Subject: Motor for our 50 mm roller shutter shaft

Hello,

We build roller shutters for houses and need a radio-controlled tubular motor that slides into the winding shaft. Owners want to raise the shutter by handset, and our fitters want to set the end positions without a ladder. We expect to need 60,000 a year.

The heaviest curtain weighs 25 kg and needs 10 Nm at the shaft, which should turn at 15 to 20 rpm. The motor must hold the curtain at any height with the power off. It must stop when the curtain lands or meets an obstacle. It has to know the shaft's angle to within 5 degrees. Allow for three minutes of running without a pause, half of it lowering.

The shaft is an octagonal steel tube, 50 mm across flats outside, with a 0.6 mm wall. Its seam runs along one flat, no more than 10 mm wide, and stands 0.6 mm into the bore. The far end has its own bearing, so the motor's end carries half the curtain's weight. Our wall bracket takes a four-lobed head 50 mm across and 10 mm deep, and locks it with a 3 mm wire clip. The bracket also takes the reaction torque.

The motor may be up to 600 mm long and weigh up to 2.7 kg. No more than 30 mm may stand outside the shaft's end, because that width is lost to the curtain.

Supply is 230 V, 50 Hz. The shutter box is damp and sees -10 to 60 °C, so we need IP44. The motor must be fit for approval to EN 60335-2-97. The handset should work from 10 m.

The maker is a small-drives firm with its own moulding and powder-metal presses. Its powder press forms no more than five levels along one axis, and it doesn't mould gear teeth wider than 8 mm.

Regards,
Shutter development

The designer's answer:

**1. What the shutter asks of the motor**

I rate the motor at 12 Nm, a fifth above the curtain's 10 Nm, and size the drive at that figure. At 17 rpm this is 12 × 1.78 rad/s = 21 W. The crown, which carries the shaft's end, takes half of 25 kg, or 123 N. The reaction torque runs from the gears through the tube and head to the bracket.

**2. A 45 mm tube in a 48.8 mm octagon**

The shaft is 48.8 mm across flats inside, and the seam takes 0.6 mm of one flat. A 45 mm tube leaves 1.3 mm beside the seam. I use the diameter because motor torque grows with its square. The wall is 1 mm steel, sheared away from its notches at only 12,000/(2π × 22² × 1) = 4 MPa.

From the head, the tube holds the electronics and capacitor, the motor, the gears and the end cap. Only the head's star and flange, the toothed ring's flange and the crown's collar stand outside the shaft, and they take 23.5 mm.

**3. Three planetary stages**

A two-pole capacitor motor for 230 V, 50 Hz gives 0.16 Nm at about 2,580 rpm. Three stages with 9, 15 and 39 teeth give 5.33³ = 152 to 1, so the output turns at 17 rpm. At 12 Nm the train needs 12/(152 × 0.16) = 49% efficiency. I estimate 68% when greased.

- **Two stages lose.** Even at 20 rpm each needs 11.4 to 1. In the same ring, a nine-tooth sun then has a module of 0.38. The planets pass less than 0.3 mm apart, and the tooth roots bear 2.7 times the stress.
- **A self-locking worm loses.** It is under 50% efficient, so with two more stages at 90% it passes at most 40%. Even 10 Nm at 15 rpm needs 36%, which leaves almost nothing for cold grease or low mains voltage.

**4. Plastic teeth first, steel teeth after**

Stage 1 has module 0.7 and polyamide planets 7 mm wide. Each carries 160/(3.15 × 3) = 17 N, and plastic is quieter at motor speed.

In stage 3 each tooth carries 2,250/(4.05 × 3) = 185 N. At module 0.9 and 12 mm width, with a form factor of about 4, the root bears 69 MPa. Polyamide limited to 8 mm would bear 86 MPa even at 10 Nm, too much for repeated loading. Stage 3 is therefore sintered steel, with fully rounded roots on planets and sun. Stage 2 carries less, but shares the same planets and ring gear.

The last planets run on 4 mm hardened rollers. Each roller takes 12,000/(10.8 × 3) = 370 N at 6.25 mm from the carrier, which bends it to 368 MPa.

**5. A brake that needs no current**

A wrap spring grips a fixed 20 mm drum. The motor's dog pushes either spring leg so that the coil opens. The curtain pushes a leg from the other side and tightens it.

The brake sits after stage 1, where 12 Nm at the output is only 12/28.4 = 0.42 Nm. The released spring drags with about 0.05 Nm. On the rotor that would take 30% of the motor's torque; here it takes 6%. At the output, the 1.2 mm wire would bear more than 800 MPa in tension from 10 Nm alone.

Stretching the coil by 0.5 mm onto the drum takes a bending moment of 0.048 Nm in the wire. With 6.7 turns and friction of 0.08, the coil holds 0.048 × (e^3.36 − 1) = 1.3 Nm, three times the load.

Lowering turns the curtain's work into heat. The collar weighs about 55 g and stores about 28 J/K with the spring. Ninety seconds at 21 W add 1,900/28 = 68 K before any loss to the tube.

**6. Free play that tells when the curtain lands**

Counting motor turns wouldn't show that the curtain has landed. I therefore sense the winding shaft itself. It turns the crown and a 60-tooth ring, which drives a 20-tooth pinion and its magnet past a Hall angle sensor.

The hub and adapter have 30 degrees of free play. When the curtain lands, the shaft halts while the motor runs on for 30/(17 × 6) = 0.29 s. The magnet stops, and the controller cuts the power. On the way up, it reads the load from the phase between the windings.

The board is drawn bare: sensor, controller and radio aren't in the model yet. Nor is the software by which fitters would set the end positions from the handset. Both must be designed before release.

**7. Radio outside the steel, water outside the electronics**

A steel tube would screen an antenna, so it sits on the plastic head's floor, 17 mm outside the tube's mouth. Its lead passes a sealed bulkhead. At the output, an O-ring, a lip seal and a plug keep water out.

**8. An output that comes apart by hand**

A hollow six-lobed steel shaft joins the output carrier to a polyamide hub. An acetal retainer in its bore holds the hub, and squeezing its two arms frees it.

The shaft's lobes have 0.5 mm corners, which the carrier's socket and the hub follow, and the hub's bore is 15.5 mm. The flat flanks of lobes and hub therefore overlap from 7.8 to 9.5 mm off the axis, or by 1.7 mm. Corners of 1 mm and a 17.1 mm bore would leave only 0.3 mm. Two of the hub's six ridges do stand back to 17.1 mm, so that the retainer's barbs can pass; there 1.2 mm overlaps.

The carrier runs in a sintered bronze bush, pressed 0.2 mm tight into the end cap. The cap is glass-filled polyester because polyamide would swell away from the bush in the damp.

**How the pieces are made at 60,000 a year**

- **Moulded:** head, end cap, crown, toothed ring, hub, adapter, retainer, gear housing, first planets, sensor pinion, insulating caps, bulkhead, cable insert and capsule. These need draft, even walls and gates clear of sliding faces. The bush's seat is bored afterwards, since it can't have draft.
- **Pressed and sintered:** ring gears, steel planets, carriers, discs and brake collar. Each has one pressing axis and at most five levels. Pin holes are reamed; the output carrier's blind ones are drilled first, as pressing them would take a sixth level.
- **Output shaft:** metal injection moulded, because lobes, bore and cross slots come out in one shot.
- **Tube and brake spacer:** sawn from drawn tube.
- **Rotor shaft:** turned, hobbed, hardened and ground, with its pinion in one piece.
- **Wrap spring:** coiled 0.5 mm smaller than it sits.
- **Bought:** stator, rotor, capacitor, magnet, antenna, bushes, seals, pins and screws.

**Order of assembly**

1. Build the motor, the three carriers with their planets, and the brake.
2. Stack the gears on the bench, output down, with grease. Add the motor and run it in.
3. Fit the cable, antenna, pinion, toothed ring, earth terminal and bulkhead to the head.
4. Lay head, open capsule and drive in a trough. Solder the leads and close the capsule.
5. Slide the tube over everything and push in the end cap. A foam buffer takes up the stack's play.
6. Drive six knurled pins and the earth screw.
7. Fit crown, output shaft, retainer, hub and adapter.

**Check against the brief**

| Target | Verdict |
|---|---|
| 10 Nm, 15 to 20 rpm | speed met by calculation: 17 rpm at rated torque, at most 3,000/151.7 = 19.8 rpm unloaded; torque to be tested: the gears are sized for 12 Nm, but the hub's spline is unproved |
| 25 kg curtain | to be tested for the head's strength; the ring's 43 × 10 mm bearing sees only 0.3 MPa from 123 N |
| Hold without power | to be tested; the brake holds three times the load if friction is 0.08 |
| Landing and obstacles | to be tested |
| Angle within 5 degrees | to be tested; gear, bearing and shaft play use about 2.5 either way |
| Three minutes' running | to be tested, for winding and brake heat |
| Winding shaft | met at nominal sizes: 48.5 mm in 48.8 mm; to be tested on real shafts, as only 0.2 mm is spare across the seam |
| Bracket | the brief's sizes met: star 49.6 mm across, 10 mm deep, clip holes 3.2 mm; lobe shape and clip position to be checked on your bracket's drawing, which I still need; strength under the reaction torque to be tested |
| Length 600 mm | met: 540 mm |
| Mass 2.7 kg | met: 2.4 kg, which leaves 0.3 kg for the board's components |
| 30 mm outside the shaft | met: 23.5 mm |
| -10 to 60 °C, IP44, EN 60335-2-97, 10 m radio | to be tested |
| Five press levels, 8 mm moulded teeth | met: five at most; 7.5 mm at most |

**Weak spots still open**

- The last planets' pins are overhung, so the teeth bear unevenly until they have run in. The 69 MPa assumes even contact, so the root stress without it must be worked out.
- The adapter's flats clear the shaft's seam by only 0.05 mm at their rear end when centred, so they may rest on it. If real shafts bind, the flats must be set deeper.
- Side cores form the end cap's O-ring groove, so seams cross it. Should water pass there in the IP44 test, the groove must be turned instead.
- No spigot centres the gear housing on the motor; both rely on the tube's bore. At 42.7 mm in 43 mm they can sit 0.3 mm out of line, and stage 1's backlash has yet to be checked for that.

The gravest of all: if the hub's spline slips on the shaft's lobes, the curtain falls although the brake holds. Before release, the spline must pass a torque test.

design.py (build123d, millimetres) builds the pieces and their assembly, and ends with product, the parts list, where each made piece names the folder of its shop programs. Part 1 of 2:

FILE: design.py
"""Tubular roller shutter motor, 12 Nm at 17 rpm. Each piece's z runs along the tube toward the output;
angles are seen from the output end, 0 to the right and 90 up. Stations (_Z) count from the tube's head end."""
from math import acos, asin, cos, degrees, pi, radians, sin, sqrt, tan

from build123d import *


DRAFT = 0.6
SLOPE = tan(radians(DRAFT))
PRESS, PLASTIC_PRESS = 0.02, 0.09  # interference of the rotor's press fit, and of those in plastics
GATE_FLAT, GATE_RECESS = 0.5, (7.4, 0.6)  # they keep a gate's vestige under the face that slides

# Tube, and what is pinned to it
TUBE_D, TUBE_WALL, TUBE_L = 45, 1, 460
BORE = TUBE_D - 2 * TUBE_WALL
UNIT_D = BORE - 0.3  # of all that slides into the tube
LEAD_IN = (0.4, 1.1)  # 20 degrees, for seals and the brake spring
NOTCH_W, NOTCH_L, NOTCH_R, LUG_ANGLE = 8.5, 13, 1.5, 94
PIN_D, PIN_HOLE, PIN_L, PIN_INSET = 5, 4.9, 5, 4.5
PIN_ANGLE, PIN_FLOOR = LUG_ANGLE + 45, TUBE_D / 2 - PIN_L - 0.1  # on its floor, a pin fills the tube's whole wall
HEAD_PIN_Z, HEAD_PIN_ANGLES = 4.5, (60, 150, 240, 330)
GUIDE_D, GUIDE_L, GUIDE_HOLE, GUIDE_NOTCH, GUIDE_Z, GUIDE_ANGLE = 4, 4, 3.9, 4.2, 9.5, 82
GUIDE_FLOOR = PIN_FLOOR + PIN_L - GUIDE_L
EARTH_Z, EARTH_ANGLE, EARTH_HOLE, EARTH_SINK, EARTH_SCREW = 4.2, 15, 4.2, 5.4, (3, 8, 5, 1.25)  # M3 x 8, flush under the crown
TERMINAL_D, TERMINAL_T, NUT_AF, NUT_H = 8, 0.8, 5.5, 4
TERMINAL_R = sqrt(BORE**2 - TERMINAL_D**2) / 2
O_RING, GLAND_D, GLAND_W = (40, 1.5), 40.6, 2  # squeezed by a fifth
LABEL_Z, LABEL_L, LABEL_ANGLES, FILM = 62, 75, (-35, 79), 0.1

# Head
HEAD_D, HEAD_BACK, HEAD_FLOOR, HEAD_FACE, HEAD_WALL = 50, -30, -20, -14, 2.3
STAR_ANGLE, SCALLOPS = 64.5, ((28.2, 8.7), (40, 22))  # the bracket's star: centre distance and radius of each pair
CLIP_D, CLIP_Z = 3.2, -25  # holes in the two lower scallops, for the bracket's clip
CLIP_HOLES = [(STAR_ANGLE + 180 + 90 * k, centre - radius) for k, (centre, radius) in enumerate(SCALLOPS)]
SPIGOT_L, PAD_R, PAD_W, RIB_R, RIB_PITCH = 22, 16.3, 8.5, 14.4, 7
CABLE_D, CABLE_Z, OUTLET_W, OUTLET_OFFSET = 5, -26, 7, 14.5
CLAMP_ANGLE, CLAMP_R, CLAMP_PITCH, CLAMP_W, CLAMP_T, CLAMP_Z = 103.5, 9.5, 14, 7, 2, -25.5
GROMMET_D, GROMMET_BORE, GROMMET_LIP, SCREW_D, SCREW_L, SCREW_PILOT = 8, 4, 10.5, 2.9, 9.5, 2.3

# Crown and adapter fit the octagonal winding shaft SW50 x 0.6. Its seam is folded outward, as motors of 45 need, and stands one wall inside
SW50, SW50_WALL, SHAFT_PLAY = 50, 0.6, 0.3
OCTAGON = SW50 - 2 * SW50_WALL
CROWN_ANGLE, CROWN_Z, COLLAR_AF, COLLAR_T, CROWN_L, CROWN_NOSE, SEAM_GAP, GAP_ANGLE = 12, -9, 53.5, 2.5, 16.5, 10.5, 12, 112.5
COLLAR_R = 2.5
RING_D, RING_Z, RING_L, SLEEVE_D = 54, HEAD_FACE + 0.3, 13.4, 46.3
RING_KEY_W, RING_KEY_R, RING_BARB = 4, 24.2, 0.45
RING_BORE = UNIT_D + 0.75  # its draft leaves 0.46 of play on the head
RING_KEYS = (0, 180, 270)  # the crown goes on in one position only
ADAPTER_ANGLE, ADAPTER_Z, ADAPTER_L, ADAPTER_NOSE = -1.5, 468.5, 41.5, 7.5
CUP_D, CUP_BORE, CUP_DEPTH, FLOOR_BORE = 41.6, 38.4, 20, 29.2
RIB_T, CORNER_W, CORNER_H, NICK = 1.45, 2.2, 0.5, 0.8
FLOOR_T, DOG_ANGLE, FREE_PLAY = 2.2, 52, 30

# Output
OUTPUT_ANGLE, SHAFT_TIP = -10, 493
LOBES, LOBE_D, LOBE_W, VALLEY_D, SHAFT_BORE = 6, 20, 3.8, 15, 12
BARB_R, BARB_W, BARB_L, ARM_GAP, TONGUE_DEPTH = 9.2, 4, 3.4, 4.8, 5.5
HUB_D, HOOK_W, HOOK_R, HOOK_H = 28.8, 10, 15.4, 2.5
HUB_Z, HUB_L, HUB_BORE, BARB_WAY, HUB_DOG_R, HOOK_L, HOOK_T = 464, 25.6, 15.5, 17.1, 20.8, 16, 1.6
HOOK_ANGLE, HOOK_Z = degrees(HOOK_W / (HUB_D / 2)), ADAPTER_Z + ADAPTER_L - CUP_DEPTH + 0.2 - HUB_Z
SHAFT_Z, ARM_L, CATCH_R, CATCH_ROOM, PLUG = 449, 25, 6.7, 14.2, (16, 4)
CAP_T = 3
CAP_WALL, GROOVE_Z, JOURNAL_D, JOURNAL_PLAY = 2.5, -16.4, 28, 0.1  # the bush closes by about 0.03 in its seat
BUSH_Z, BUSH_D, BUSH_L, BUSH_GRIP = TUBE_L - 14, 32, 12, 11.5  # sintered bush 28 x 32 x 12
BUSH_SEAT, BUSH_RIBS = BUSH_D - 0.2, 16  # tighter than tolerance, heat and damp can undo
SEAL_D, SEAL_W = 35, 4  # lip seal 28 x 35 x 4, outboard of the bush
NOSE_Z = 465
HUB_RECESS = (JOURNAL_D + 2, NOSE_Z + 0.5 - HUB_Z)

# Gearbox: three stages of 1 + 39/9, 152 to 1 in all. Teeth, pins and brake get 12 g of synthetic NLGI 1 grease, for life
SUN, PLANET, ANNULUS, SHIFT, PRESSURE_ANGLE, ADDENDUM, BACKLASH = 9, 15, 39, 0.2, 25, 0.9, 0.06
STAGE = 1 + ANNULUS / SUN
M1, M2, WIDTH1, WIDTH2, GAP = 0.7, 0.9, 7, 12, 0.25
ORBIT1, ORBIT2 = M1 * (SUN + PLANET) / 2, M2 * (SUN + PLANET) / 2
PIN1, PIN2, PIN3 = (3, 12), (4, 17.8), (4, 19.8)
PIN1_HOLE, PIN2_HOLE, PIN3_DEPTH, PLANET_BORE = 2.99, 3.98, 9, 4.1
CARRIER1_D, CARRIER1_T, CARRIER1_HUB, CARRIER2_D, CARRIER2_T, CARRIER3_T = 23, 5, 12, 32, 6, 10.25
THRUST_D, THRUST_H = 9.6, 0.5  # the first planets bear on this land and on the housing's web, and their gates run free
HEXAGON, HEXAGON_PLAY, PILOT_D, PILOT_L, DISC_T = 5.5, 0.15, 8, 2.5, 3.75
DOG_ANGLES, RING_DOG, RING_DOG_L, RING_DOG_R, WALL = (60, 180, 300), 3 * 360 / ANNULUS, 5, 18.6, 2
ANNULUS_L = WIDTH2 + CARRIER2_T + 2 * GAP
CARRIER3_Z = BUSH_Z - GAP - CARRIER3_T
PLANET3_Z = CARRIER3_Z - GAP - WIDTH2
CARRIER2_Z = PLANET3_Z - GAP - CARRIER2_T
PLANET2_Z = CARRIER2_Z - GAP - WIDTH2
DRIVEN_Z = PLANET2_Z - GAP - DISC_T
DRIVER_Z = DRIVEN_Z - GAP - DISC_T
ANNULUS_Z = PLANET2_Z - GAP - RING_DOG_L
CAP_L = TUBE_L - ANNULUS_Z - 2 * ANNULUS_L

# Wrap spring brake, which holds three times the rated load
DRUM_D, DRUM_BORE, DRUM_L, DOG_LAP = 20, 12.4, 14, 2.5
FOOT_D, FOOT_T, FOOT_LUG = 37, 4, 60  # the collar's foot stores the heat of lowering, and its three lugs pass it to the tube
WIRE, COIL_PITCH, LEG_BEND, LEG_R, BRAKE_DOG_R = 1.2, 1.55, 2.4, 16, (12.5, 16.1)
BRAKE_DOG = 50
COIL_STOP_R, COIL_STOP_L = DRUM_D / 2 + 0.4, 2.7  # a shoulder inside each driving dog keeps the spring off the drum's lead-in, however far the gears float
LOST_MOTION = 90 - BRAKE_DOG - 2 * degrees(asin(WIRE / 2 / BRAKE_DOG_R[0]))  # wear and coiling may close or open the legs by as much
BRAKE_DOG_L = DRUM_L + DOG_LAP - 0.5
COIL_R, BRAKE_GRIP = (DRUM_D + WIRE) / 2, 0.5  # the free coil is so much smaller across
LEG_LEAD = degrees(asin(LEG_BEND / (COIL_R + LEG_BEND)))
WRAP = 7 * 360 - 90 - 2 * LEG_LEAD
LEG_L = LEG_R - sqrt((COIL_R + LEG_BEND) ** 2 - LEG_BEND**2)
DRUM_Z = DRIVER_Z - GAP - DRUM_L
FOOT_Z = DRUM_Z - DOG_LAP - FOOT_T
SPACER_D, SPACER_WALL, SPACER_L = FOOT_D, 1, ANNULUS_Z - FOOT_Z - FOOT_T
HOUSING_RELIEF = 0.2  # the housing stops so far short of the ring gear, so that spacer and collar are clamped
CARRIER1_Z = FOOT_Z - GAP - CARRIER1_T
PLANET1_Z = CARRIER1_Z - GAP - WIDTH1
HOUSING_Z = PLANET1_Z - GAP

# Motor
CORE_L, STATOR_BORE, AIR_GAP, WINDING_L, WINDING_D = 90, 23, 0.4, 20, (25, 38)
SHIELD_L, SHIELD_WALL, SHIELD_LUG, SHIELD_NOTCH, SHIELD_HUB = 26, 1.6, (5, 6), (7.4, 3.2), 10
ROTOR_SEAT, ROTOR_JOURNAL, ROTOR_BUSH, ROTOR_FLANGE, END_PLAY = 10, 8, (12, 8), (16, 2), 0.6  # bush to ISO 2795
JOURNAL1_D, PINION_L, NECK_D, NECK_L = ROTOR_JOURNAL - 0.04, 8, 4.7, 8
ROTOR_GRIP, ROTOR_STOP, ROTOR_EDGE = 15, 10.5, 0.3  # the rotor slides on, and is pressed for its last 15, up to a collar
STATOR_Z = HOUSING_Z - SHIELD_L - CORE_L
SHOULDER = SHIELD_HUB - ROTOR_FLANGE[1] - END_PLAY  # from the core's face to the shaft's shoulder
ROTOR_FRONT = PLANET1_Z + WIDTH1 - END_PLAY - STATOR_Z
ROTOR_BACK = -SHOULDER - ROTOR_BUSH[1] - 1

# Control and position sensing
BOARD_ANGLE, BOARD_W, BOARD_L, BOARD_T, BOARD_CUT = 105, 38.8, 132, 1.6, (7, 4.2)
CAPSULE_Z, CAPSULE_WALL, BOARD_WAY, STACK_PLAY = SPIGOT_L + WALL + GLAND_W, 1.6, 32, 1
CAPSULE_L = STATOR_Z - SHIELD_L - STACK_PLAY - CAPSULE_Z
LEDGE, LEAD_WAY, KEY_W, KEY_L, PEG_D, PEGS = 1.1, 9, 3, 2.5, 2, ((18.4, 2.6), (18.4, CAPSULE_L - 4.6))
CAPACITOR_D, CAPACITOR_L, BUFFER, BUFFER_ROOM = 30, 50, (32, 20, 6), 4.2
BOARD_Z, CAPACITOR_Z = SPIGOT_L + WALL + 0.5, STATOR_Z - SHIELD_L - BUFFER_ROOM - WALL - CAPACITOR_L
CORE_D, WIRE_SEAL, SEAL_SEAT, SEALS = 1.8, (3.9, 1.6, 5), 3.6, [(x, y) for y in (-6.8, 6.8) for x in (-3.5, 3.5)]  # live, neutral, earth, antenna
COAX_SEAL, COAX_SEAT, COAX_WAY, COAX_SLIT = (6.5, *WIRE_SEAL[1:]), 6, 4.5, 0.1  # the way passes the antenna's U.FL plug, 3 x 3 in section
SENSOR_M, SENSOR_TEETH, RING_TEETH, SENSOR_W, SENSOR_D, STUB_D, STUB_L = 0.8, 20, 60, 2.8, 4.5, 3, 3
SENSOR_R = SENSOR_M * (RING_TEETH - SENSOR_TEETH) / 2
SENSOR_SLOT = 19.2  # at its mouth; 18.4 at its floor
MAGNET_D, MAGNET_BORE, MAGNET_L = 8, 3, 4
MAGNET_Z = SPIGOT_L - STUB_L - 0.2 - MAGNET_L
PAD_PITCH, MAINS_PADS, CAPACITOR_PADS, MOTOR_PADS, RADIO_AT = 7, (120, -7), (120, 7), (128, 0), (18, -2)  # on the board
WIRE_PADS = (MAINS_PADS, 2), (CAPACITOR_PADS, 2), (MOTOR_PADS, 3)
RADIO_SOCKET = (RADIO_AT[0] - 3.7, RADIO_AT[1] + 3.9)
ANTENNA, ANTENNA_R = (5, 14, 0.3), 9.3  # on the head's floor, clear of the steel tube and the winding shaft

FLAG_L, FLAG_W, FLAG_AT, FLAG_ANGLE = 24, 20, (-128.5, -143, CABLE_D / 2 + 0.2), -112
CABLE_ARCH = [(-22, 29.5, 52), (-48, 21, 45), (-82.5, -22, 22), (-115, -95, 4)]
CABLE_TAIL = [(-140.5, -186, CABLE_D / 2), (-144, -206, CABLE_D / 2), (-153.5, -226, CABLE_D / 2)]

AXIS_HEIGHT = (COLLAR_AF / 2 - COLLAR_R) / cos(pi / 8) * cos(radians(CROWN_ANGLE)) + COLLAR_R
CUT = Mode.SUBTRACT
START = (Align.MIN, Align.CENTER)


def level(z):
    return Plane.XY.offset(z)


def polar(r, angle):
    return r * cos(radians(angle)), r * sin(radians(angle))


def side(angle, z, r=0):
    """A plane that faces outward at that angle, with its y along the tube."""
    return Plane((*polar(r, angle), z), x_dir=(*polar(1, angle + 90), 0), z_dir=(*polar(1, angle), 0))


def spin(*points, mode=Mode.ADD):
    """Revolves a profile of (r, z) points."""
    revolve(Face(Wire.make_polygon([(r, 0, z) for r, z in points])), Axis.Z, mode=mode)


def rod(d, z0, z1, mode=Mode.ADD, slope=0, at=(0, 0)):
    """A round that is d across at z0 and narrows toward z1 by slope."""
    profile = Wire.make_polygon([(0, 0, z0), (d / 2, 0, z0), (d / 2 - slope * abs(z1 - z0), 0, z1), (0, 0, z1)])
    add(Pos(*at) * Solid.revolve(Face(profile), 360, Axis.Z), mode=mode)


def pull(sketch, amount, mode=Mode.ADD, draft=DRAFT):
    """Extrudes the sketch just drawn, with draft: it narrows away from its plane."""
    plane = sketch.workplanes[0]
    for prism in extrude(amount=amount, mode=Mode.PRIVATE).solids():
        walls = [f for f in prism.faces() if abs(f.normal_at().dot(plane.z_dir)) < 0.5]
        add(prism.draft(walls, plane, draft if amount > 0 else -draft), mode=mode)


def journal(d, length, stock=0):
    """A ground round with a lead-in at its end, or its blank."""
    if stock:
        rod(d + stock, 0, length)
    else:
        spin((0, 0), (d / 2, 0), (d / 2, length - LEAD_IN[1]), (d / 2 - LEAD_IN[0], length), (0, length))


def round_roots(part, z, radius, within=HEAD_D):
    """Rounds the inside corners at a level."""
    edges = part.edges().filter_by_position(Axis.Z, z - 0.01, z + 0.01).filter_by(Plane.XY)
    fillet([e for e in edges if e.is_interior and Vector((e @ 0.5).X, (e @ 0.5).Y).length < within], radius)


def sector(r0, r1, angle, middle=0):
    """A piece of a ring, angle wide."""
    inner, outer = ([polar(r, middle + k * angle / 2) for k in (-1, 0, 1)] for r in (r0, r1))
    return Face(Wire([Edge.make_three_point_arc(*outer), Edge.make_line(outer[2], inner[2]),
                      Edge.make_three_point_arc(*inner[::-1]), Edge.make_line(inner[0], outer[0])]))


def tip_d(module, teeth, shift):
    return module * (teeth + 2 * (shift + ADDENDUM))


def gear(module, teeth, shift=0, inner=False, backlash=BACKLASH, rounded=False):
    """An involute wheel with a tooth on +x, or the room inside a ring gear with a gap on +x. A rounded root is one arc from flank to flank."""
    alpha, pitch = radians(PRESSURE_ANGLE), module * teeth / 2
    up, down, thin = (1.15, ADDENDUM, -backlash) if inner else (ADDENDUM, 1.25, backlash)
    tip, root, base = pitch + module * (shift + up), pitch + module * (shift - down), pitch * cos(alpha)
    foot = max(root, base)
    heel = foot if rounded else root
    involute = lambda a: tan(a) - a
    half = lambda r: degrees((pi / 2 + 2 * shift * tan(alpha) - thin / module) / teeth + involute(alpha) - involute(acos(base / r)))
    edges = []
    for k in range(teeth):
        a, step = 360 * k / teeth, 360 / teeth
        rise, fall = ([polar(r, a + way * half(r)) for r in (foot, (foot + tip) / 2, tip)] for way in (-1, 1))
        gap = [polar(heel, a + half(foot)), polar(root, a + step / 2), polar(heel, a + step - half(foot))]
        edges += [Edge.make_three_point_arc(*arc) for arc in (rise, (rise[2], polar(tip, a), fall[2]), fall[::-1], gap)]
        if heel < base:
            edges += [Edge.make_line(fall[0], gap[0]), Edge.make_line(polar(root, a - half(foot)), rise[0])]
    return Face(Wire(edges))


def spline(valley_d=VALLEY_D, play=0):
    """The output shaft's six lobes, with a valley on +x."""
    with BuildSketch(mode=Mode.PRIVATE) as s:
        Circle(valley_d / 2)
        with PolarLocations(0, LOBES, 180 / LOBES):
            Rectangle(LOBE_D / 2 + play, LOBE_W + 2 * play, align=START)
        fillet(s.vertices().sort_by_distance((0, 0, 0))[-2 * LOBES:], 0.5 + play)
        fillet(s.vertices().sort_by_distance((0, 0, 0))[:2 * LOBES], 0.5)
    return s.sketch


def make_tube():
    mouth = BORE / 2 + LEAD_IN[0]
    with BuildPart() as p:
        spin((mouth, 0), (TUBE_D / 2, 0), (TUBE_D / 2, TUBE_L), (mouth, TUBE_L), (BORE / 2, TUBE_L - LEAD_IN[1]), (BORE / 2, LEAD_IN[1]))
        with BuildSketch(side(LUG_ANGLE, TUBE_L)):
            RectangleRounded(NOTCH_W, 2 * NOTCH_L, NOTCH_R)
        with BuildSketch(side(PIN_ANGLE, TUBE_L - PIN_INSET), *[side(a, HEAD_PIN_Z) for a in HEAD_PIN_ANGLES[:2]]):
            Circle(PIN_D / 2)
        extrude(amount=TUBE_D, both=True, mode=CUT)
        with BuildSketch(side(GUIDE_ANGLE, 0)):
            SlotCenterToCenter(2 * GUIDE_Z, GUIDE_NOTCH, rotation=90)
        extrude(amount=TUBE_D, mode=CUT)
        with Locations(side(EARTH_ANGLE, EARTH_Z, TUBE_D / 2).location):
            CounterSinkHole(EARTH_HOLE / 2, EARTH_SINK / 2, 3, 90)
    return p.part


def star(inset):
    with BuildSketch(mode=Mode.PRIVATE) as s:
        Circle(HEAD_D / 2 - 0.2 - inset)
        for k, (centre, radius) in enumerate(SCALLOPS):
            with PolarLocations(centre, 2, STAR_ANGLE + 90 * k):
                Circle(radius + inset, mode=CUT)
        fillet(s.vertices().filter_by(lambda v: Vector(v).length > 21), 1.5)
    return s.sketch

def make_head(drilled=True):
    floor, outer = HEAD_FLOOR + HEAD_WALL, UNIT_D / 2 - HEAD_FLOOR * SLOPE
    inner, sensor = UNIT_D / 2 - HEAD_WALL - 0.2, polar(-SENSOR_R, BOARD_ANGLE)
    clamp = Rot(0, 0, CLAMP_ANGLE) * Pos(CLAMP_R, 0)
    screws = [tuple((clamp * Pos(0, way * CLAMP_PITCH / 2)).position)[:2] for way in (-1, 1)]
    with BuildPart() as p:
        # flange, and the spigot on which the toothed ring turns
        rod(HEAD_D, HEAD_FLOOR, HEAD_FACE, slope=SLOPE)
        rod(HEAD_D - 3.4, HEAD_FACE, floor, CUT, 2 * SLOPE)
        rod(2 * outer, HEAD_FLOOR, SPIGOT_L, slope=SLOPE)
        with BuildSketch(level(SPIGOT_L)) as s:  # room, with pads for the pins and two ribs for the earth nut
            Circle(inner + 0.4)
            for angle in (*HEAD_PIN_ANGLES, GUIDE_ANGLE):
                with PolarLocations(PAD_R, 1, angle):
                    Rectangle(5, PAD_W, align=START, mode=CUT)
            with Locations(*[Rot(0, 0, EARTH_ANGLE) * Pos(RIB_R, way * RIB_PITCH / 2) for way in (-1, 1)]):
                Rectangle(6, 3, align=START, mode=CUT)
        pull(s, floor - SPIGOT_L, CUT)
        nut = TERMINAL_R - TERMINAL_T - 0.4
        for r, width, end in ((nut, TERMINAL_D + 0.8, TERMINAL_D / 2 + 0.2), (nut - NUT_H, NUT_AF + 0.6, 0.6 * NUT_AF)):
            with BuildSketch(level(SPIGOT_L)) as s:  # channel down which the terminal and its nut slide
                with PolarLocations(r, 1, EARTH_ANGLE):
                    Rectangle(8, width, align=START)
            pull(s, EARTH_Z - end - SPIGOT_L, CUT)
        with BuildSketch(level(SPIGOT_L)) as s:  # slot and bearing for the sensor pinion
            with PolarLocations(SENSOR_R - 4, 1, BOARD_ANGLE + 180):
                Rectangle(14, SENSOR_SLOT, align=START)
        pull(s, HEAD_FACE - SPIGOT_L, CUT)
        rod(STUB_D + 4.4, floor, HEAD_FACE, slope=SLOPE, at=sensor)
        rod(STUB_D + 0.3, HEAD_FACE, floor, CUT, at=sensor)
        # star, cored from behind
        with BuildSketch(level(HEAD_FLOOR)) as s:
            add(star(0))
        pull(s, HEAD_BACK - HEAD_FLOOR)
        with BuildSketch(level(HEAD_BACK)) as s:
            add(star(HEAD_WALL))
        pull(s, HEAD_FLOOR - HEAD_BACK, CUT)
        with BuildSketch(level(HEAD_BACK)) as s:  # cable outlet
            with Locations(Rot(0, 0, STAR_ANGLE + 90) * Pos(5, -OUTLET_OFFSET)):
                Rectangle(20, OUTLET_W, align=START)
        pull(s, CABLE_Z + CABLE_D / 2 - HEAD_BACK, CUT)
        # saddle and bosses of the cable clamp
        with BuildSketch(level(HEAD_FLOOR)) as s:
            with Locations(clamp):
                Rectangle(WALL, CLAMP_PITCH)
        pull(s, CABLE_Z + CABLE_D / 2 - 0.3 - HEAD_FLOOR)
        for at in screws:
            rod(CLAMP_W - 0.6, HEAD_FLOOR, CLAMP_Z, slope=SLOPE, at=at)
            rod(CLAMP_W - 1.4, floor, floor + 2.5, slope=SLOPE, at=at)
            rod(SCREW_PILOT, CLAMP_Z, CLAMP_Z + SCREW_L - 1, CUT, at=at)
        rod(GROMMET_D, HEAD_FLOOR, floor, CUT)
        round_roots(p, floor, 0.6)
        with BuildSketch(*[side(angle, HEAD_PIN_Z, PIN_FLOOR) for angle in HEAD_PIN_ANGLES]):  # blind seats for the pins
            Circle(PIN_HOLE / 2)
        extrude(amount=PIN_L, mode=CUT)
        if drilled:
            with BuildSketch(side(GUIDE_ANGLE, GUIDE_Z, GUIDE_FLOOR)):
                Circle(GUIDE_HOLE / 2)
            with BuildSketch(*[side(angle, CLIP_Z, r - HEAD_WALL - 1) for angle, r in CLIP_HOLES]):
                Circle(CLIP_D / 2)
            extrude(amount=PIN_L, mode=CUT)
    return p.part


def make_cable_insert():
    with BuildPart() as p:
        with BuildSketch() as s:
            SlotCenterToCenter(CLAMP_PITCH, CLAMP_W, rotation=90)
        pull(s, CLAMP_T)
        with BuildSketch() as s:
            Rectangle(CLAMP_W - 1, CABLE_D + 3.2)
        pull(s, CLAMP_Z - HEAD_BACK)
        chamfer(p.edges().group_by(Axis.Z)[-1].filter_by(Axis.X), 1.5)
        with Locations((0, 0, 0.3)):  # groove, tighter than the cable
            Cylinder(CABLE_D / 2 - 0.3, CLAMP_W, rotation=(0, 90, 0), mode=CUT)
        Box(CLAMP_W, CABLE_D - 0.6, 0.6, mode=CUT)
        with GridLocations(0, CLAMP_PITCH, 1, 2):
            Hole(SCREW_D / 2 + 0.15)
    return p.part


def make_toothed_ring():
    """Its x points to the crown's gap."""
    flange = CROWN_Z - RING_Z
    with BuildPart() as p:
        rod(RING_D, flange, 0, slope=SLOPE)
        with BuildSketch(level(flange)) as s:
            Circle(SLEEVE_D / 2)
            with Locations(*[Rot(0, 0, angle - GAP_ANGLE) for angle in RING_KEYS]):  # keys for the crown
                Rectangle(RING_KEY_R, RING_KEY_W, align=START)
        pull(s, RING_L - flange)
        catch = flange + COLLAR_T + 0.1  # barb that lies in the crown's gap
        barb = [(SLEEVE_D / 2 - 1, catch), (SLEEVE_D / 2 + RING_BARB, catch), (SLEEVE_D / 2 + RING_BARB, catch + 0.6), (SLEEVE_D / 2 - 1, catch + 5)]
        span = degrees((SEAM_GAP - 2) / (SLEEVE_D / 2))
        revolve(Rot(0, 0, -span / 2) * Face(Wire.make_polygon([(r, 0, z) for r, z in barb])), Axis.Z, span)
        rod(RING_BORE, 0, RING_L, CUT, SLOPE)
        with BuildSketch():
            add(gear(SENSOR_M, RING_TEETH, inner=True, backlash=0.15))
        extrude(amount=SENSOR_W + 0.6, mode=CUT)
    return p.part


def make_crown():
    nose = CROWN_L - CROWN_NOSE
    with BuildPart() as p:
        with BuildSketch(level(COLLAR_T)) as s:
            RegularPolygon((OCTAGON - SHAFT_PLAY) / 2, 8, major_radius=False)
            fillet(s.vertices(), 2)
        pull(s, CROWN_L - COLLAR_T)
        spin((OCTAGON, nose), (OCTAGON / 2 + 2, nose), (SLEEVE_D / 2 + 0.75, CROWN_L), (OCTAGON, CROWN_L), mode=CUT)  # lead-in
        with BuildSketch(level(COLLAR_T)) as s:  # gap for the winding shaft's seam
            with PolarLocations(0, 1, GAP_ANGLE):
                Rectangle(OCTAGON, SEAM_GAP, align=START)
        pull(s, CROWN_L, CUT, draft=-DRAFT)
        with BuildSketch() as s:
            RegularPolygon(COLLAR_AF / 2, 8, major_radius=False)
            fillet(s.vertices(), COLLAR_R)
        extrude(amount=COLLAR_T)
        rod(SLEEVE_D + 0.1, 0, CROWN_L, CUT, SLOPE)
        with BuildSketch() as s:  # keyways on the toothed ring
            with Locations(*[Rot(0, 0, angle) for angle in RING_KEYS]):
                Rectangle(RING_KEY_R + 0.15, RING_KEY_W + 0.15, align=START)
        pull(s, -CROWN_Z, CUT)
        round_roots(p, COLLAR_T, 0.5)
    return p.part


def make_sensor_pinion():
    seat = MAGNET_Z - RING_Z
    with BuildPart() as p:
        with BuildSketch():
            add(gear(SENSOR_M, SENSOR_TEETH, backlash=0.15))
        extrude(amount=SENSOR_W)
        rod(STUB_D, 0, -STUB_L)
        rod(SENSOR_D, SENSOR_W, seat, slope=SLOPE)
        rod(MAGNET_BORE - 0.05, seat, seat + MAGNET_L + STUB_L - 0.3, slope=SLOPE)
    return p.part


def make_bulkhead():
    """It parts the head, where splashes may get, from the dry capsule. Its x points to the sensor pinion."""
    with BuildPart() as p:
        rod(UNIT_D, 0, WALL)
        rod(GLAND_D, WALL, WALL + GLAND_W)
        rod(GLAND_D - 2 * CAPSULE_WALL, WALL, WALL + GLAND_W, CUT)
        with BuildSketch(level(WALL)) as s:  # keys for the capsule
            with PolarLocations(BOARD_WAY / 2 + 0.3, 2, 90):
                Rectangle(2.6, KEY_W, align=START)
        pull(s, GLAND_W + KEY_L)
        with BuildSketch() as s:  # the pinion's bearing, and a key in the head's slot
            with Locations((SENSOR_R, 0)):
                Circle(STUB_D / 2 + 1.9)
                with Locations((WALL, 0)):
                    Rectangle(WALL, SENSOR_SLOT - 0.3)
        pull(s, -STUB_L)
        rod(STUB_D + 0.1, -STUB_L, 0, CUT, at=(SENSOR_R, 0))
        with BuildSketch() as s:  # seats of the three wire seals and the antenna's
            for x, y in SEALS[1::2]:
                SlotCenterPoint((0, y), (x, y), SEAL_SEAT + 3)
            with Locations(SEALS[3]):
                Circle(COAX_SEAT / 2 + 1.5)
        pull(s, -WIRE_SEAL[2])
        for at, (seat, way) in zip(SEALS, [(SEAL_SEAT, CORE_D + 0.4)] * 3 + [(COAX_SEAT, COAX_WAY)]):
            rod(seat, -WIRE_SEAL[2], 0, CUT, at=at)
            rod(way, 0, WALL, CUT, at=at)
    return p.part


def make_capsule_half():
    """The half above y = 0; the other is the same piece, turned about the tube's axis. The tube keeps them shut."""
    outer, cell, stop = UNIT_D / 2, CAPACITOR_Z - CAPSULE_Z, BOARD_Z + BOARD_L - CAPSULE_Z + 1.2
    face = Plane(origin=(0, 0, 0), x_dir=(-1, 0, 0), z_dir=(0, 1, 0))
    with BuildPart() as p:
        rod(2 * outer, 0, CAPSULE_L)
        rod(2 * (outer - CAPSULE_WALL), 0, CAPSULE_L, CUT)
        with BuildSketch(face.offset(outer)) as s:  # end ring, board stop, capacitor cradles and peg posts
            Rectangle(TUBE_D, 2 * WALL + 0.4)
            with Locations(*[(0, z) for z in (stop, cell - 1.2, cell + 12, cell + CAPACITOR_L - 12, cell + CAPACITOR_L + 1.2)]):
                Rectangle(TUBE_D, WALL - 0.2)
            for x, z in PEGS:
                with Locations((x, z), (-x, z)):
                    Circle(PEG_D / 2 + 1.5)
        pull(s, -outer)
        with BuildSketch(face.offset(outer)) as s:  # ledges for the board's edges
            with Locations((-outer, stop), (outer, stop)):
                Rectangle(2 * (outer - BOARD_W / 2 + LEDGE), BOARD_L - BOARD_CUT[0], align=(Align.CENTER, Align.MAX))
        pull(s, BOARD_T / 2 + 0.1 - outer)
        rod(2 * outer, 0, CAPSULE_L, Mode.INTERSECT)
        with BuildSketch(face) as s:  # a flat along each seam keeps gate and flash off the tube
            Rectangle(UNIT_D - 2 * GATE_FLAT, CAPSULE_L, align=(Align.CENTER, Align.MIN))
        pull(s, TUBE_D / 2, Mode.INTERSECT)
        rod(CAPACITOR_D + 0.4, cell, cell + CAPACITOR_L, CUT)
        rod(BUFFER[1], cell - 4, CAPSULE_L, CUT)
        rod(BOARD_WAY, 0, stop + 2, CUT)
        with BuildSketch(face) as s:  # way for the motor's leads, and slot for the bulkhead's key
            with Locations((0, stop - 2)):
                Rectangle(LEAD_WAY, CAPSULE_L, align=(Align.CENTER, Align.MIN))
        pull(s, outer - CAPSULE_WALL - 1.2, CUT)
        with BuildSketch(face) as s:
            Rectangle(KEY_W + 0.7, 2 * KEY_L + 1)
        pull(s, outer - CAPSULE_WALL - 0.5, CUT)
        with BuildSketch(face):
            with Locations(*PEGS):
                Circle(PEG_D / 2)
        extrude(amount=-3)
        with BuildSketch(face):
            with Locations(*[(-x, z) for x, z in PEGS]):
                Circle(PEG_D / 2 + 0.1)
        extrude(amount=4, mode=CUT)
    return p.part


def make_buffer():
    """Drawn free. Squeezed by a third, it takes up the tolerances of all that is stacked in the tube, and clamps the stack with about 40 N."""
    return sleeve(*BUFFER)


def make_plug():
    """Drawn free. It shuts the way from the hollow output shaft into the gearbox."""
    return sleeve(PLUG[0], 0, PLUG[1])


def board_outline():
    """Along x from the head's end, where a neck reaches into the bulkhead."""
    (long, wide), half = BOARD_CUT, BOARD_W / 2
    edge = [(0, half - wide), (long, half - wide), (long, half), (BOARD_L, half)]
    return [(x, -y) for x, y in edge] + edge[::-1]


def make_board():
    with BuildPart() as p:
        with BuildSketch() as s:
            Polygon(*board_outline(), align=None)
            fillet(s.vertices(), 1)
            with Locations(*[(x, y + k * PAD_PITCH) for (x, y), count in WIRE_PADS for k in range(count)]):
                Circle(0.75, mode=CUT)
        extrude(amount=BOARD_T)
    return p.part


def make_insulating_cap():
    floor, (bush_d, bush_l) = SHIELD_L - WALL, ROTOR_BUSH
    seat_end = SHIELD_HUB + bush_l - ROTOR_FLANGE[1]
    with BuildPart() as p:
        with BuildSketch() as s:  # cup, with flats for the gate
            Circle(UNIT_D / 2)
            Rectangle(TUBE_D, UNIT_D - 2 * GATE_FLAT, mode=Mode.INTERSECT)
        pull(s, SHIELD_L)
        rod(UNIT_D - 2 * SHIELD_WALL, 0, floor, CUT, SLOPE)
        rod(bush_d + 2 * WALL + 0.6, floor, SHIELD_HUB, slope=SLOPE)
        rod(bush_d - PLASTIC_PRESS, SHIELD_HUB, seat_end, CUT)
        rod(bush_d + 0.6, SHIELD_L, seat_end, CUT, SLOPE)
        round_roots(p, floor, 0.8)
        with BuildSketch() as s:  # lugs in the stator's grooves
            for k in range(4):
                add(sector(UNIT_D / 2 - SHIELD_WALL, UNIT_D / 2, degrees(SHIELD_LUG[0] / (UNIT_D / 2)), 45 + 90 * k))
        pull(s, -SHIELD_LUG[1])
        with BuildSketch(level(SHIELD_L)) as s:  # notches for the gear housing's dogs, or for the leads
            with PolarLocations(UNIT_D / 2 - 4.5, 2):
                Rectangle(6, SHIELD_NOTCH[0], align=START)
        pull(s, -SHIELD_NOTCH[1], CUT)
    return p.part


def make_rotor_shaft():
    pinion, land = ROTOR_FRONT - PINION_L, CORE_L - ROTOR_GRIP
    guide, seat = (ROTOR_SEAT - PRESS) / 2, (ROTOR_SEAT + PRESS) / 2
    with BuildPart() as p:
        rod(JOURNAL1_D, ROTOR_BACK, pinion - NECK_L)
        chamfer(p.edges().group_by(Axis.Z)[0], 0.5)
        spin((0, -SHOULDER), (guide - ROTOR_EDGE, -SHOULDER), (guide, ROTOR_EDGE - SHOULDER), (guide, land - 2), (seat, land), (seat, CORE_L), (0, CORE_L))
        rod(ROTOR_STOP, CORE_L, CORE_L + SHOULDER)
        rod(NECK_D, pinion - NECK_L, pinion)  # run-out for the hob
        with BuildSketch(level(pinion)):
            add(gear(M1, SUN, SHIFT))
        extrude(amount=PINION_L)
    return p.part


def make_gear_housing():
    web, length = CARRIER1_Z - HOUSING_Z, ANNULUS_Z - HOUSING_Z
    with BuildPart() as p:
        for end in (0.2 - SHIELD_NOTCH[1], length + RING_DOG_L - 0.2):  # shell, drafted both ways from the web, with flats for the gate
            with BuildSketch(level(web)) as s:
                Circle(UNIT_D / 2)
                Rectangle(TUBE_D, UNIT_D - 2 * GATE_FLAT, mode=Mode.INTERSECT)
            pull(s, end - web)
        rod(UNIT_D - 2 * WALL - 0.3, length + RING_DOG_L, web + WALL, CUT, SLOPE)
        rod(UNIT_D - 2 * WALL, -SHIELD_NOTCH[1], web, CUT, SLOPE)
        with BuildSketch():  # two dogs are left standing
            Circle(TUBE_D / 2)
            Rectangle(TUBE_D, SHIELD_NOTCH[0] - 0.3, mode=CUT)
        extrude(amount=-SHIELD_NOTCH[1], mode=CUT)
        rod(M1 * ANNULUS + 6, web, 0, slope=SLOPE)
        for z in (web, web + WALL):
            round_roots(p, z, 0.6)
        with BuildSketch() as s:
            add(gear(M1, ANNULUS, -SHIFT, inner=True, backlash=0.22))
        pull(s, web, CUT)
        rod(CARRIER1_D + 1, web, web + WALL, CUT, SLOPE)
        with BuildSketch(level(length)) as s:  # slots for the brake collar's lugs
            for angle in DOG_ANGLES:
                add(sector(RING_DOG_R - 1, TUBE_D / 2, FOOT_LUG + 2, angle + 60))
        pull(s, FOOT_Z - ANNULUS_Z, CUT)
        with BuildSketch(level(length + RING_DOG_L)) as s:  # three dogs for the ring gear
            for angle in DOG_ANGLES:
                add(sector(RING_DOG_R - 1, TUBE_D / 2, 120 - RING_DOG + 1.2, angle + 60))
        pull(s, -RING_DOG_L - HOUSING_RELIEF, CUT)
    return p.part


def planet(module, width, bore, backlash):
    with BuildPart() as p:
        with BuildSketch():
            add(gear(module, PLANET, -SHIFT, backlash=backlash, rounded=True))
            Circle(bore / 2, mode=CUT)
        extrude(amount=width)
    return p.part


def make_first_planet():
    with BuildPart() as p:
        add(planet(M1, WIDTH1, PIN1[0] + 0.15, 0.1))
        rod(GATE_RECESS[0], WIDTH1, WIDTH1 - GATE_RECESS[1], CUT, 10 * SLOPE)  # recess for the gate, so that it may go on either way up
    return p.part


def make_planet(bore=PLANET_BORE):
    return planet(M2, WIDTH2, bore, BACKLASH)


def make_first_carrier(hole=PIN1_HOLE):
    with BuildPart() as p:
        rod(THRUST_D, 0, THRUST_H)
        rod(CARRIER1_D, THRUST_H, CARRIER1_T)
        rod(CARRIER1_HUB, CARRIER1_T, DRIVER_Z - CARRIER1_Z)
        with BuildSketch():
            RegularPolygon((HEXAGON + HEXAGON_PLAY) / 2, 6, major_radius=False)
            with PolarLocations(ORBIT1, 3):
                Circle(hole / 2)
        extrude(amount=DRIVER_Z - CARRIER1_Z, mode=CUT)
    return p.part


def make_brake_collar(stock=0):
    with BuildPart() as p:
        with BuildSketch(level(-DOG_LAP)) as s:
            Circle(FOOT_D / 2)
            for angle in DOG_ANGLES:
                add(sector(DRUM_D / 2, UNIT_D / 2, FOOT_LUG, angle + 60))
            fillet(s.vertices().filter_by(lambda v: abs(v.Y) > 1), 0.5)
        extrude(amount=-FOOT_T)
        rod(2 * BRAKE_DOG_R[0] - 1.4, -DOG_LAP, 0)  # a step, past which the discs' dogs reach
        journal(DRUM_D, DRUM_L, stock)
        rod(DRUM_BORE, -DOG_LAP - FOOT_T, DRUM_L, CUT)
    return p.part


def make_brake_spacer():
    """The shoulder over the collar's foot. The ring gear bears on it, so the buffer's force keeps the collar down and square."""
    return sleeve(SPACER_D, SPACER_D - 2 * SPACER_WALL, SPACER_L)

def make_wrap_spring():
    """The legs stand at +45 and -45 degrees; a dog between them opens the coil either way."""
    start, rise = 45 + LEG_LEAD, COIL_PITCH * WRAP / 360
    with BuildPart() as p:
        with BuildLine() as path:
            coil = Rot(0, 0, start) * Helix(COIL_PITCH, rise, COIL_R, mode=Mode.PRIVATE)
            for k in range(28):
                ThreePointArc(*[coil @ ((k + t) / 28) for t in (0, 0.5, 1)])
            for end, angle, z, way in ((0, 45, 0, -1), (1, -45, rise, 1)):
                bend = TangentArc(coil @ end, (*polar(LEG_R - LEG_L, angle), z), tangent=way * (coil % end))
                Line(bend @ 1, bend @ 1 + LEG_L * (bend % 1))
        with BuildSketch(Plane(path.wire() @ 0, z_dir=path.wire() % 0)):
            Circle(WIRE / 2)
        sweep(path=path.wire())
    return p.part


def make_driving_disc():
    inner, outer = BRAKE_DOG_R
    with BuildPart() as p:
        with BuildSketch():
            Circle(inner - 0.4)
            for angle in (0, 180):
                add(sector(inner - 1, outer, BRAKE_DOG, angle))
        extrude(amount=DISC_T)
        with BuildSketch():  # shoulders for the spring
            for angle in (0, 180):
                add(sector(COIL_STOP_R, outer, BRAKE_DOG, angle))
        extrude(amount=-COIL_STOP_L)
        with BuildSketch():
            for angle in (0, 180):
                add(sector(inner, outer, BRAKE_DOG, angle))
            RegularPolygon(HEXAGON / 2, 6, major_radius=False)
        extrude(amount=-BRAKE_DOG_L)
        rod(PILOT_D - 0.2, DISC_T, DISC_T + PILOT_L)
    return p.part


def make_driven_disc():
    inner, outer = BRAKE_DOG_R
    reach = GAP + DISC_T + BRAKE_DOG_L
    with BuildPart() as p:
        rod(2 * outer, -reach, DISC_T)
        with BuildSketch():  # two dogs are left standing
            Circle(inner)
            for angle in (0, 180):
                add(sector(1, outer + 1, 180 - BRAKE_DOG, angle))
        extrude(amount=-reach, mode=CUT)
        rod(PILOT_D, 0, PILOT_L - GAP + 0.3, CUT)
        with BuildSketch(level(DISC_T)):
            add(gear(M2, SUN, SHIFT, rounded=True))
        extrude(amount=GAP + WIDTH2)
    return p.part


def make_second_carrier(hole=PIN2_HOLE):
    with BuildPart() as p:
        with BuildSketch():
            Circle(CARRIER2_D / 2)
            with PolarLocations(ORBIT2, 3):
                Circle(hole / 2, mode=CUT)
        extrude(amount=CARRIER2_T)
        with BuildSketch(level(CARRIER2_T)):
            add(gear(M2, SUN, SHIFT, rounded=True))
        extrude(amount=GAP + WIDTH2)
    return p.part


def make_ring_gear():
    """Two of these plug together: dogs in front, notches behind."""
    with BuildPart() as p:
        rod(UNIT_D, 0, ANNULUS_L + RING_DOG_L - 0.2)
        with BuildSketch():
            add(gear(M2, ANNULUS, -SHIFT, inner=True))
        extrude(amount=ANNULUS_L, mode=CUT)
        with BuildSketch(level(ANNULUS_L)):
            Circle(TUBE_D / 2)
            for angle in DOG_ANGLES:
                add(sector(RING_DOG_R, TUBE_D, RING_DOG - 1, angle), mode=CUT)
        extrude(amount=RING_DOG_L, mode=CUT)
        with BuildSketch():
            for angle in DOG_ANGLES:
                add(sector(CARRIER2_D / 2, TUBE_D / 2, RING_DOG, angle))
        extrude(amount=RING_DOG_L, mode=CUT)
    return p.part


def make_output_carrier(hole=PIN2_HOLE, stock=0):
    with BuildPart() as p:
        rod(CARRIER2_D, 0, CARRIER3_T)
        journal(JOURNAL_D - JOURNAL_PLAY, NOSE_Z - CARRIER3_Z, stock)
        with BuildSketch(level(SHAFT_Z - CARRIER3_Z)):
            add(spline(VALLEY_D + 0.2, 0.1))
        extrude(amount=NOSE_Z - SHAFT_Z, mode=CUT)
        rod(SHAFT_BORE, 0, SHAFT_Z - CARRIER3_Z, CUT)
        rod(CATCH_ROOM, 0, SHAFT_Z - WALL - CARRIER3_Z, CUT)  # leaves the web behind which the retainer catches
        if hole:
            for k in range(3):
                rod(hole, 0, PIN3_DEPTH, CUT, at=polar(ORBIT2, 120 * k))
    return p.part


def make_end_cap(bored=True):
    """The pins lie along x."""
    inner, floor = UNIT_D / 2 - CAP_WALL, BUSH_Z + BUSH_L - TUBE_L
    with BuildPart() as p:
        rod(TUBE_D, 0, CAP_T)
        fillet(p.edges().group_by(Axis.Z)[-1], 0.6)
        rod(UNIT_D, 0, -CAP_L, slope=1.5 * SLOPE)
        with BuildPart():  # lugs in the tube's notches
            with BuildSketch(side(LUG_ANGLE - PIN_ANGLE, 0)) as s:
                with Locations((0, 0.1 - NOTCH_L)):
                    Trapezoid(NOTCH_W - 0.55, NOTCH_L - 0.1, 90 + DRAFT, align=(Align.CENTER, Align.MIN))
                fillet(s.vertices().group_by(Axis.Y)[0], NOTCH_R)
            extrude(amount=TUBE_D, both=True)
            rod(TUBE_D, 0, -NOTCH_L, Mode.INTERSECT, SLOPE)
        rod(2 * inner, -CAP_L, floor, CUT, SLOPE)
        spin((GLAND_D / 2, GROOVE_Z), (BORE / 2, GROOVE_Z), (BORE / 2, GROOVE_Z + GLAND_W), (GLAND_D / 2, GROOVE_Z + GLAND_W), mode=CUT)
        with BuildSketch(level(floor)) as s:  # ribs that carry the bush
            with PolarLocations(BUSH_SEAT / 2 - 0.3, BUSH_RIBS, 180 / BUSH_RIBS):
                Rectangle(4, CAP_WALL, align=START)
        pull(s, -BUSH_GRIP)
        with BuildSketch(level(floor)) as s:  # bosses for the pins
            with PolarLocations(BUSH_D / 2 + 0.2, 2):
                Rectangle(3.5, PIN_D + 3, align=START)
        pull(s, -PIN_INSET - PIN_D / 2 - 1.5 - floor)
        mouth = floor - BUSH_GRIP  # the seat's lead-in is moulded, and the seat bored to H8, without draft
        rod(BUSH_SEAT + 2 * LEAD_IN[0], mouth, mouth + 2 * LEAD_IN[1], CUT, LEAD_IN[0] / LEAD_IN[1])
        if bored:
            rod(BUSH_SEAT, mouth, floor, CUT)
        rod(JOURNAL_D + 1, floor, CAP_T, CUT)
        rod(SEAL_D, CAP_T - SEAL_W, CAP_T, CUT)
        with BuildSketch(level(-CAP_L)) as s:  # notches for the ring gear's dogs
            for angle in DOG_ANGLES:
                add(sector(RING_DOG_R - 1, TUBE_D / 2, RING_DOG, angle + LUG_ANGLE - PIN_ANGLE))
        pull(s, RING_DOG_L, CUT)
        with BuildSketch(*[side(a, -PIN_INSET, PIN_FLOOR) for a in (0, 180)]):
            Circle(PIN_HOLE / 2)
        extrude(amount=2 * PIN_L, mode=CUT)
    return p.part


def make_output_shaft():
    """Its origin lies where the hub begins."""
    back, tip = SHAFT_Z - HUB_Z, SHAFT_TIP - HUB_Z
    with BuildPart() as p:
        extrude(spline(), amount=back)
        with BuildSketch() as s:
            add(spline())
        pull(s, tip, draft=DRAFT / 2)
        for end in (back, tip):
            rod(SHAFT_BORE + SLOPE * abs(end), end, 0, CUT, SLOPE / 2)
        with BuildSketch(level(tip)) as s:  # slots for the retainer's barbs
            Rectangle(LOBE_D, BARB_W + 0.4)
        pull(s, -BARB_L - 0.3, CUT)
    return p.part


def make_retainer():
    """Its origin is the shaft's tip. Two arms hold the hub, and let it go when squeezed; two more catch in the output carrier and keep the shaft for good."""
    r, gap, tongue = SHAFT_BORE / 2 - 0.15, ARM_GAP / 2, 1
    catch = SHAFT_Z - WALL - 0.1 - SHAFT_TIP
    back = catch - 3
    half = [(0, -TONGUE_DEPTH), (tongue, -TONGUE_DEPTH), (tongue, -ARM_L), (gap, -ARM_L), (gap, 0), (r + 1, 0), (BARB_R + 0.3, 0.5 - BARB_L),
            (BARB_R + 0.3, catch + 2), (r - 1, back), (gap + 0.8, back), (gap + 0.8, -ARM_L - 3), (0, -ARM_L - 3)]
    with BuildPart() as p:
        with BuildSketch(Plane.XZ):
            Polygon(*half, *[(-x, z) for x, z in half[-2:0:-1]], align=None)
        extrude(amount=r + 1, both=True, taper=DRAFT)
        with BuildPart(mode=Mode.INTERSECT):
            rod(2 * r, back, 0)
            for radius, z in ((BARB_R, -BARB_L), (CATCH_R, catch - BARB_L)):
                with BuildSketch(level(z)):
                    Circle(radius)
                    Rectangle(LOBE_D, BARB_W, mode=Mode.INTERSECT)
                extrude(amount=BARB_L)
    return p.part


def make_hub():
    hook, top = HOOK_ANGLE, HOOK_Z
    dog, r = 180 - DOG_ANGLE - FREE_PLAY, HUB_D / 2
    with BuildPart() as p:
        rod(HUB_D + 2 * SLOPE * HUB_L, 0, HUB_L, slope=SLOPE)
        with BuildSketch() as s:  # two hollow dogs
            for angle in (0, 180):
                add(sector(r - 1, HUB_DOG_R, dog, angle))
        pull(s, top - FLOOR_T - 0.4)
        with BuildSketch() as s:
            for angle in (0, 180):
                for way in (-1, 1):
                    add(sector(r, HUB_DOG_R - 2.1, dog / 2 - 11, angle + way * (dog / 4 - 2)))
        pull(s, top - FLOOR_T - 2.5, CUT)
        with BuildSketch() as s:
            with Locations(*[polar((BARB_WAY + HUB_D) / 4, angle + turn) for angle in (-52, 0, 52) for turn in (0, 180)]):
                Circle(1.5)
        pull(s, HUB_L - WALL, CUT)
        with BuildSketch() as s:
            add(spline(HUB_BORE, 0.2))
        pull(s, HUB_L, CUT)
        with BuildSketch() as s:  # two ridges stand back, so that the retainer's barbs can pass
            for angle in (0, 180):
                add(sector(VALLEY_D / 2 - 1, BARB_WAY / 2, 40, angle))
        pull(s, HUB_L, CUT)
        with BuildSketch(level(HUB_L)) as s:  # slits that free the two hooks
            for angle in (90, 270):
                add(sector(r - HOOK_T - 1.4, r + 2, hook + 15, angle))
                add(sector(r - HOOK_T, r + 3, hook, angle), mode=CUT)
        pull(s, -HOOK_L, CUT)
        profile = [(r - HOOK_T + 0.1, HUB_L), (HOOK_R, HUB_L), (HOOK_R, top + 0.7), (r - 0.6, top + HOOK_H), (r - HOOK_T + 0.2, top + HOOK_H)]
        for angle in (90, 270):
            revolve(Rot(0, 0, angle - hook / 2 + 0.5) * Face(Wire.make_polygon([(x, 0, z) for x, z in profile])), Axis.Z, hook - 1)
        with BuildSketch() as s:  # flutes through which the mould reaches the barbs
            for angle in (90, 270):
                add(sector(r - 0.5, r + 3, hook + 3, angle))
        pull(s, top, CUT)
        rod(HUB_RECESS[0], 0, HUB_RECESS[1], CUT)  # room for the carrier's nose
    return p.part


def make_adapter():
    floor, flat = ADAPTER_L - CUP_DEPTH, (OCTAGON - SHAFT_PLAY) / 2 - CORNER_H
    corner = (flat + CORNER_H) / cos(pi / 8)
    with BuildPart() as p:
        with BuildSketch() as s:  # octagon with a bearing strip along each corner
            RegularPolygon(flat + CORNER_H, 8, major_radius=False, rotation=22.5)
            fillet(s.vertices(), 1.5)
            with PolarLocations(flat, 8):
                Trapezoid(2 * (flat * tan(pi / 8) - CORNER_W), 2, 150, rotation=-90, align=(Align.CENTER, Align.MIN), mode=CUT)
        pull(s, ADAPTER_L)
        spin((CUP_D / 2, ADAPTER_L), (corner - 0.5, ADAPTER_L - ADAPTER_NOSE), (OCTAGON, ADAPTER_L - ADAPTER_NOSE), (OCTAGON, ADAPTER_L), mode=CUT)
        rod(CUP_BORE + 0.2, ADAPTER_L, floor, CUT, SLOPE)
        round_roots(p, floor, 0.8)
        rod(FLOOR_BORE, floor - FLOOR_T, floor, CUT)
        with BuildSketch(level(ADAPTER_L)) as s:  # eight pockets between cup, flats and ribs
            RegularPolygon(flat - RIB_T, 8, major_radius=False, rotation=22.5)
            Circle(CUP_D / 2 - 0.1, mode=CUT)
            with PolarLocations(0, 8, 22.5):
                Rectangle(OCTAGON, RIB_T - 0.1, align=START, mode=CUT)
            fillet(s.vertices(), 0.6)
        pull(s, -CUP_DEPTH, CUT)
        with BuildSketch(level(ADAPTER_L - ADAPTER_NOSE + 3)):  # nick in the middle of each flat's edge
            with PolarLocations(flat - 0.6, 8):
                Rectangle(WALL + 0.4, NICK)
        extrude(amount=ADAPTER_NOSE, mode=CUT)
        with BuildSketch():  # room for the hub, with two hollow dogs
            RegularPolygon(flat - 2.2, 8, major_radius=False, rotation=22.5)
            for angle in (90, 270):
                add(sector(FLOOR_BORE / 2 + 0.5, OCTAGON, DOG_ANGLE, angle), mode=CUT)
        with BuildSketch() as s:
            for angle in (90, 270):
                add(sector(FLOOR_BORE / 2 + 2.5, flat - 2.2, DOG_ANGLE - 14, angle))
        pull(s, floor - FLOOR_T, CUT)
    return p.part


# Bought parts

def make_stator():
    with BuildPart() as p:
        rod(UNIT_D, 0, CORE_L)
        for z in (-WINDING_L, CORE_L):
            rod(WINDING_D[1], z, z + WINDING_L)
            rod(WINDING_D[0], z, z + WINDING_L, CUT)
        fillet(p.edges().group_by(Axis.Z)[0] + p.edges().group_by(Axis.Z)[-1], 2.5)
        rod(STATOR_BORE, 0, CORE_L, CUT)
        with BuildSketch(level(0), level(CORE_L - SHIELD_LUG[1] - 0.5)):
            for k in range(4):
                add(sector(UNIT_D / 2 - SHIELD_WALL, TUBE_D / 2, degrees((SHIELD_LUG[0] + 0.1) / (UNIT_D / 2)), 45 + 90 * k))
        extrude(amount=SHIELD_LUG[1] + 0.5, mode=CUT)
    return p.part


def make_rotor():
    with BuildPart() as p:
        rod(STATOR_BORE - 2 * AIR_GAP, 0, CORE_L)
        rod(STATOR_BORE - 2, -4, CORE_L + 4)
        rod(ROTOR_SEAT, 0, CORE_L, CUT)
        for z in (-4, CORE_L):
            rod(ROTOR_SEAT + 3, z, z + 4, CUT)
    return p.part


def sleeve(d, bore, length):
    with BuildPart() as p:
        rod(d, 0, length)
        if bore:
            rod(bore, 0, length, CUT)
    return p.part


def make_dowel(d, length):  # ISO 2338 dowel or DIN 5402 needle roller
    with BuildPart() as p:
        rod(d, 0, length)
        chamfer(p.edges().filter_by(GeomType.CIRCLE), d / 10)
    return p.part


def make_rotor_bush():
    with BuildPart() as p:
        for d, length in (ROTOR_FLANGE, ROTOR_BUSH):
            rod(d, 0, length)
        rod(ROTOR_JOURNAL, 0, ROTOR_BUSH[1], CUT)
    return p.part


def make_knurled_pin(d, length):  # drawn plain, over its crests
    with BuildPart() as p:
        rod(d, 0, length)
        chamfer(p.edges().group_by(Axis.Z)[0], 0.3)
    return p.part


def make_shaft_seal():  # drawn free, with its lip toward the weather
    outer, lip = SEAL_D / 2 + 0.1, JOURNAL_D / 2 - 0.3
    with BuildPart() as p:
        spin((lip + 0.7, 0), (outer, 0), (outer, SEAL_W), (outer - 1.1, SEAL_W), (outer - 1.1, 1), (lip + 1.7, 1), (lip + 1.2, SEAL_W - 1), (lip, SEAL_W - 1.3))
    return p.part


def make_slit_seal():
    """Drawn free. It opens to go round the antenna's lead, and its seat squeezes it shut."""
    with BuildPart() as p:
        add(sleeve(*COAX_SEAL))
        Box(COAX_SEAL[0], COAX_SLIT, COAX_SEAL[2], align=(*START, Align.MIN), mode=CUT)
    return p.part


def make_antenna():
    with BuildPart() as p:
        Box(*ANTENNA, align=(Align.CENTER, Align.CENTER, Align.MIN))
    return p.part


def make_earth_screw():
    d, length, head_d, head = EARTH_SCREW
    with BuildPart() as p:
        spin((0, -length), (d / 2, -length), (d / 2, -head), (head_d / 2, (head_d - d) / 2 - head), (head_d / 2, 0), (0, 0))
    return p.part


def make_nut():  # ISO 10511
    with BuildPart() as p:
        with BuildSketch():
            RegularPolygon(NUT_AF / 2, 6, major_radius=False)
        extrude(amount=2.4)
        spin((0, 2.4), (2.6, 2.4), (2.2, NUT_H), (0, NUT_H))
        rod(EARTH_SCREW[0], 0, NUT_H, CUT)
    return p.part


def make_o_ring(bore, cord):  # drawn free
    return Torus((bore + cord) / 2, cord / 2)


def make_screw():
    with BuildPart() as p:
        spin((0, -SCREW_L), (0.3, -SCREW_L), (SCREW_D / 2, 2.3 - SCREW_L), (SCREW_D / 2, 0), (2.75, 0), (2.75, 1.4), (1.8, 2.4), (0, 2.4))
    return p.part


def make_grommet():
    with BuildPart() as p:
        rod(GROMMET_LIP, -1.2, 0)
        rod(GROMMET_D, 0, HEAD_WALL)
        rod(GROMMET_LIP, HEAD_WALL, HEAD_WALL + 1.2)
        rod(GROMMET_BORE, -1.2, HEAD_WALL + 1.2, CUT)
    return p.part
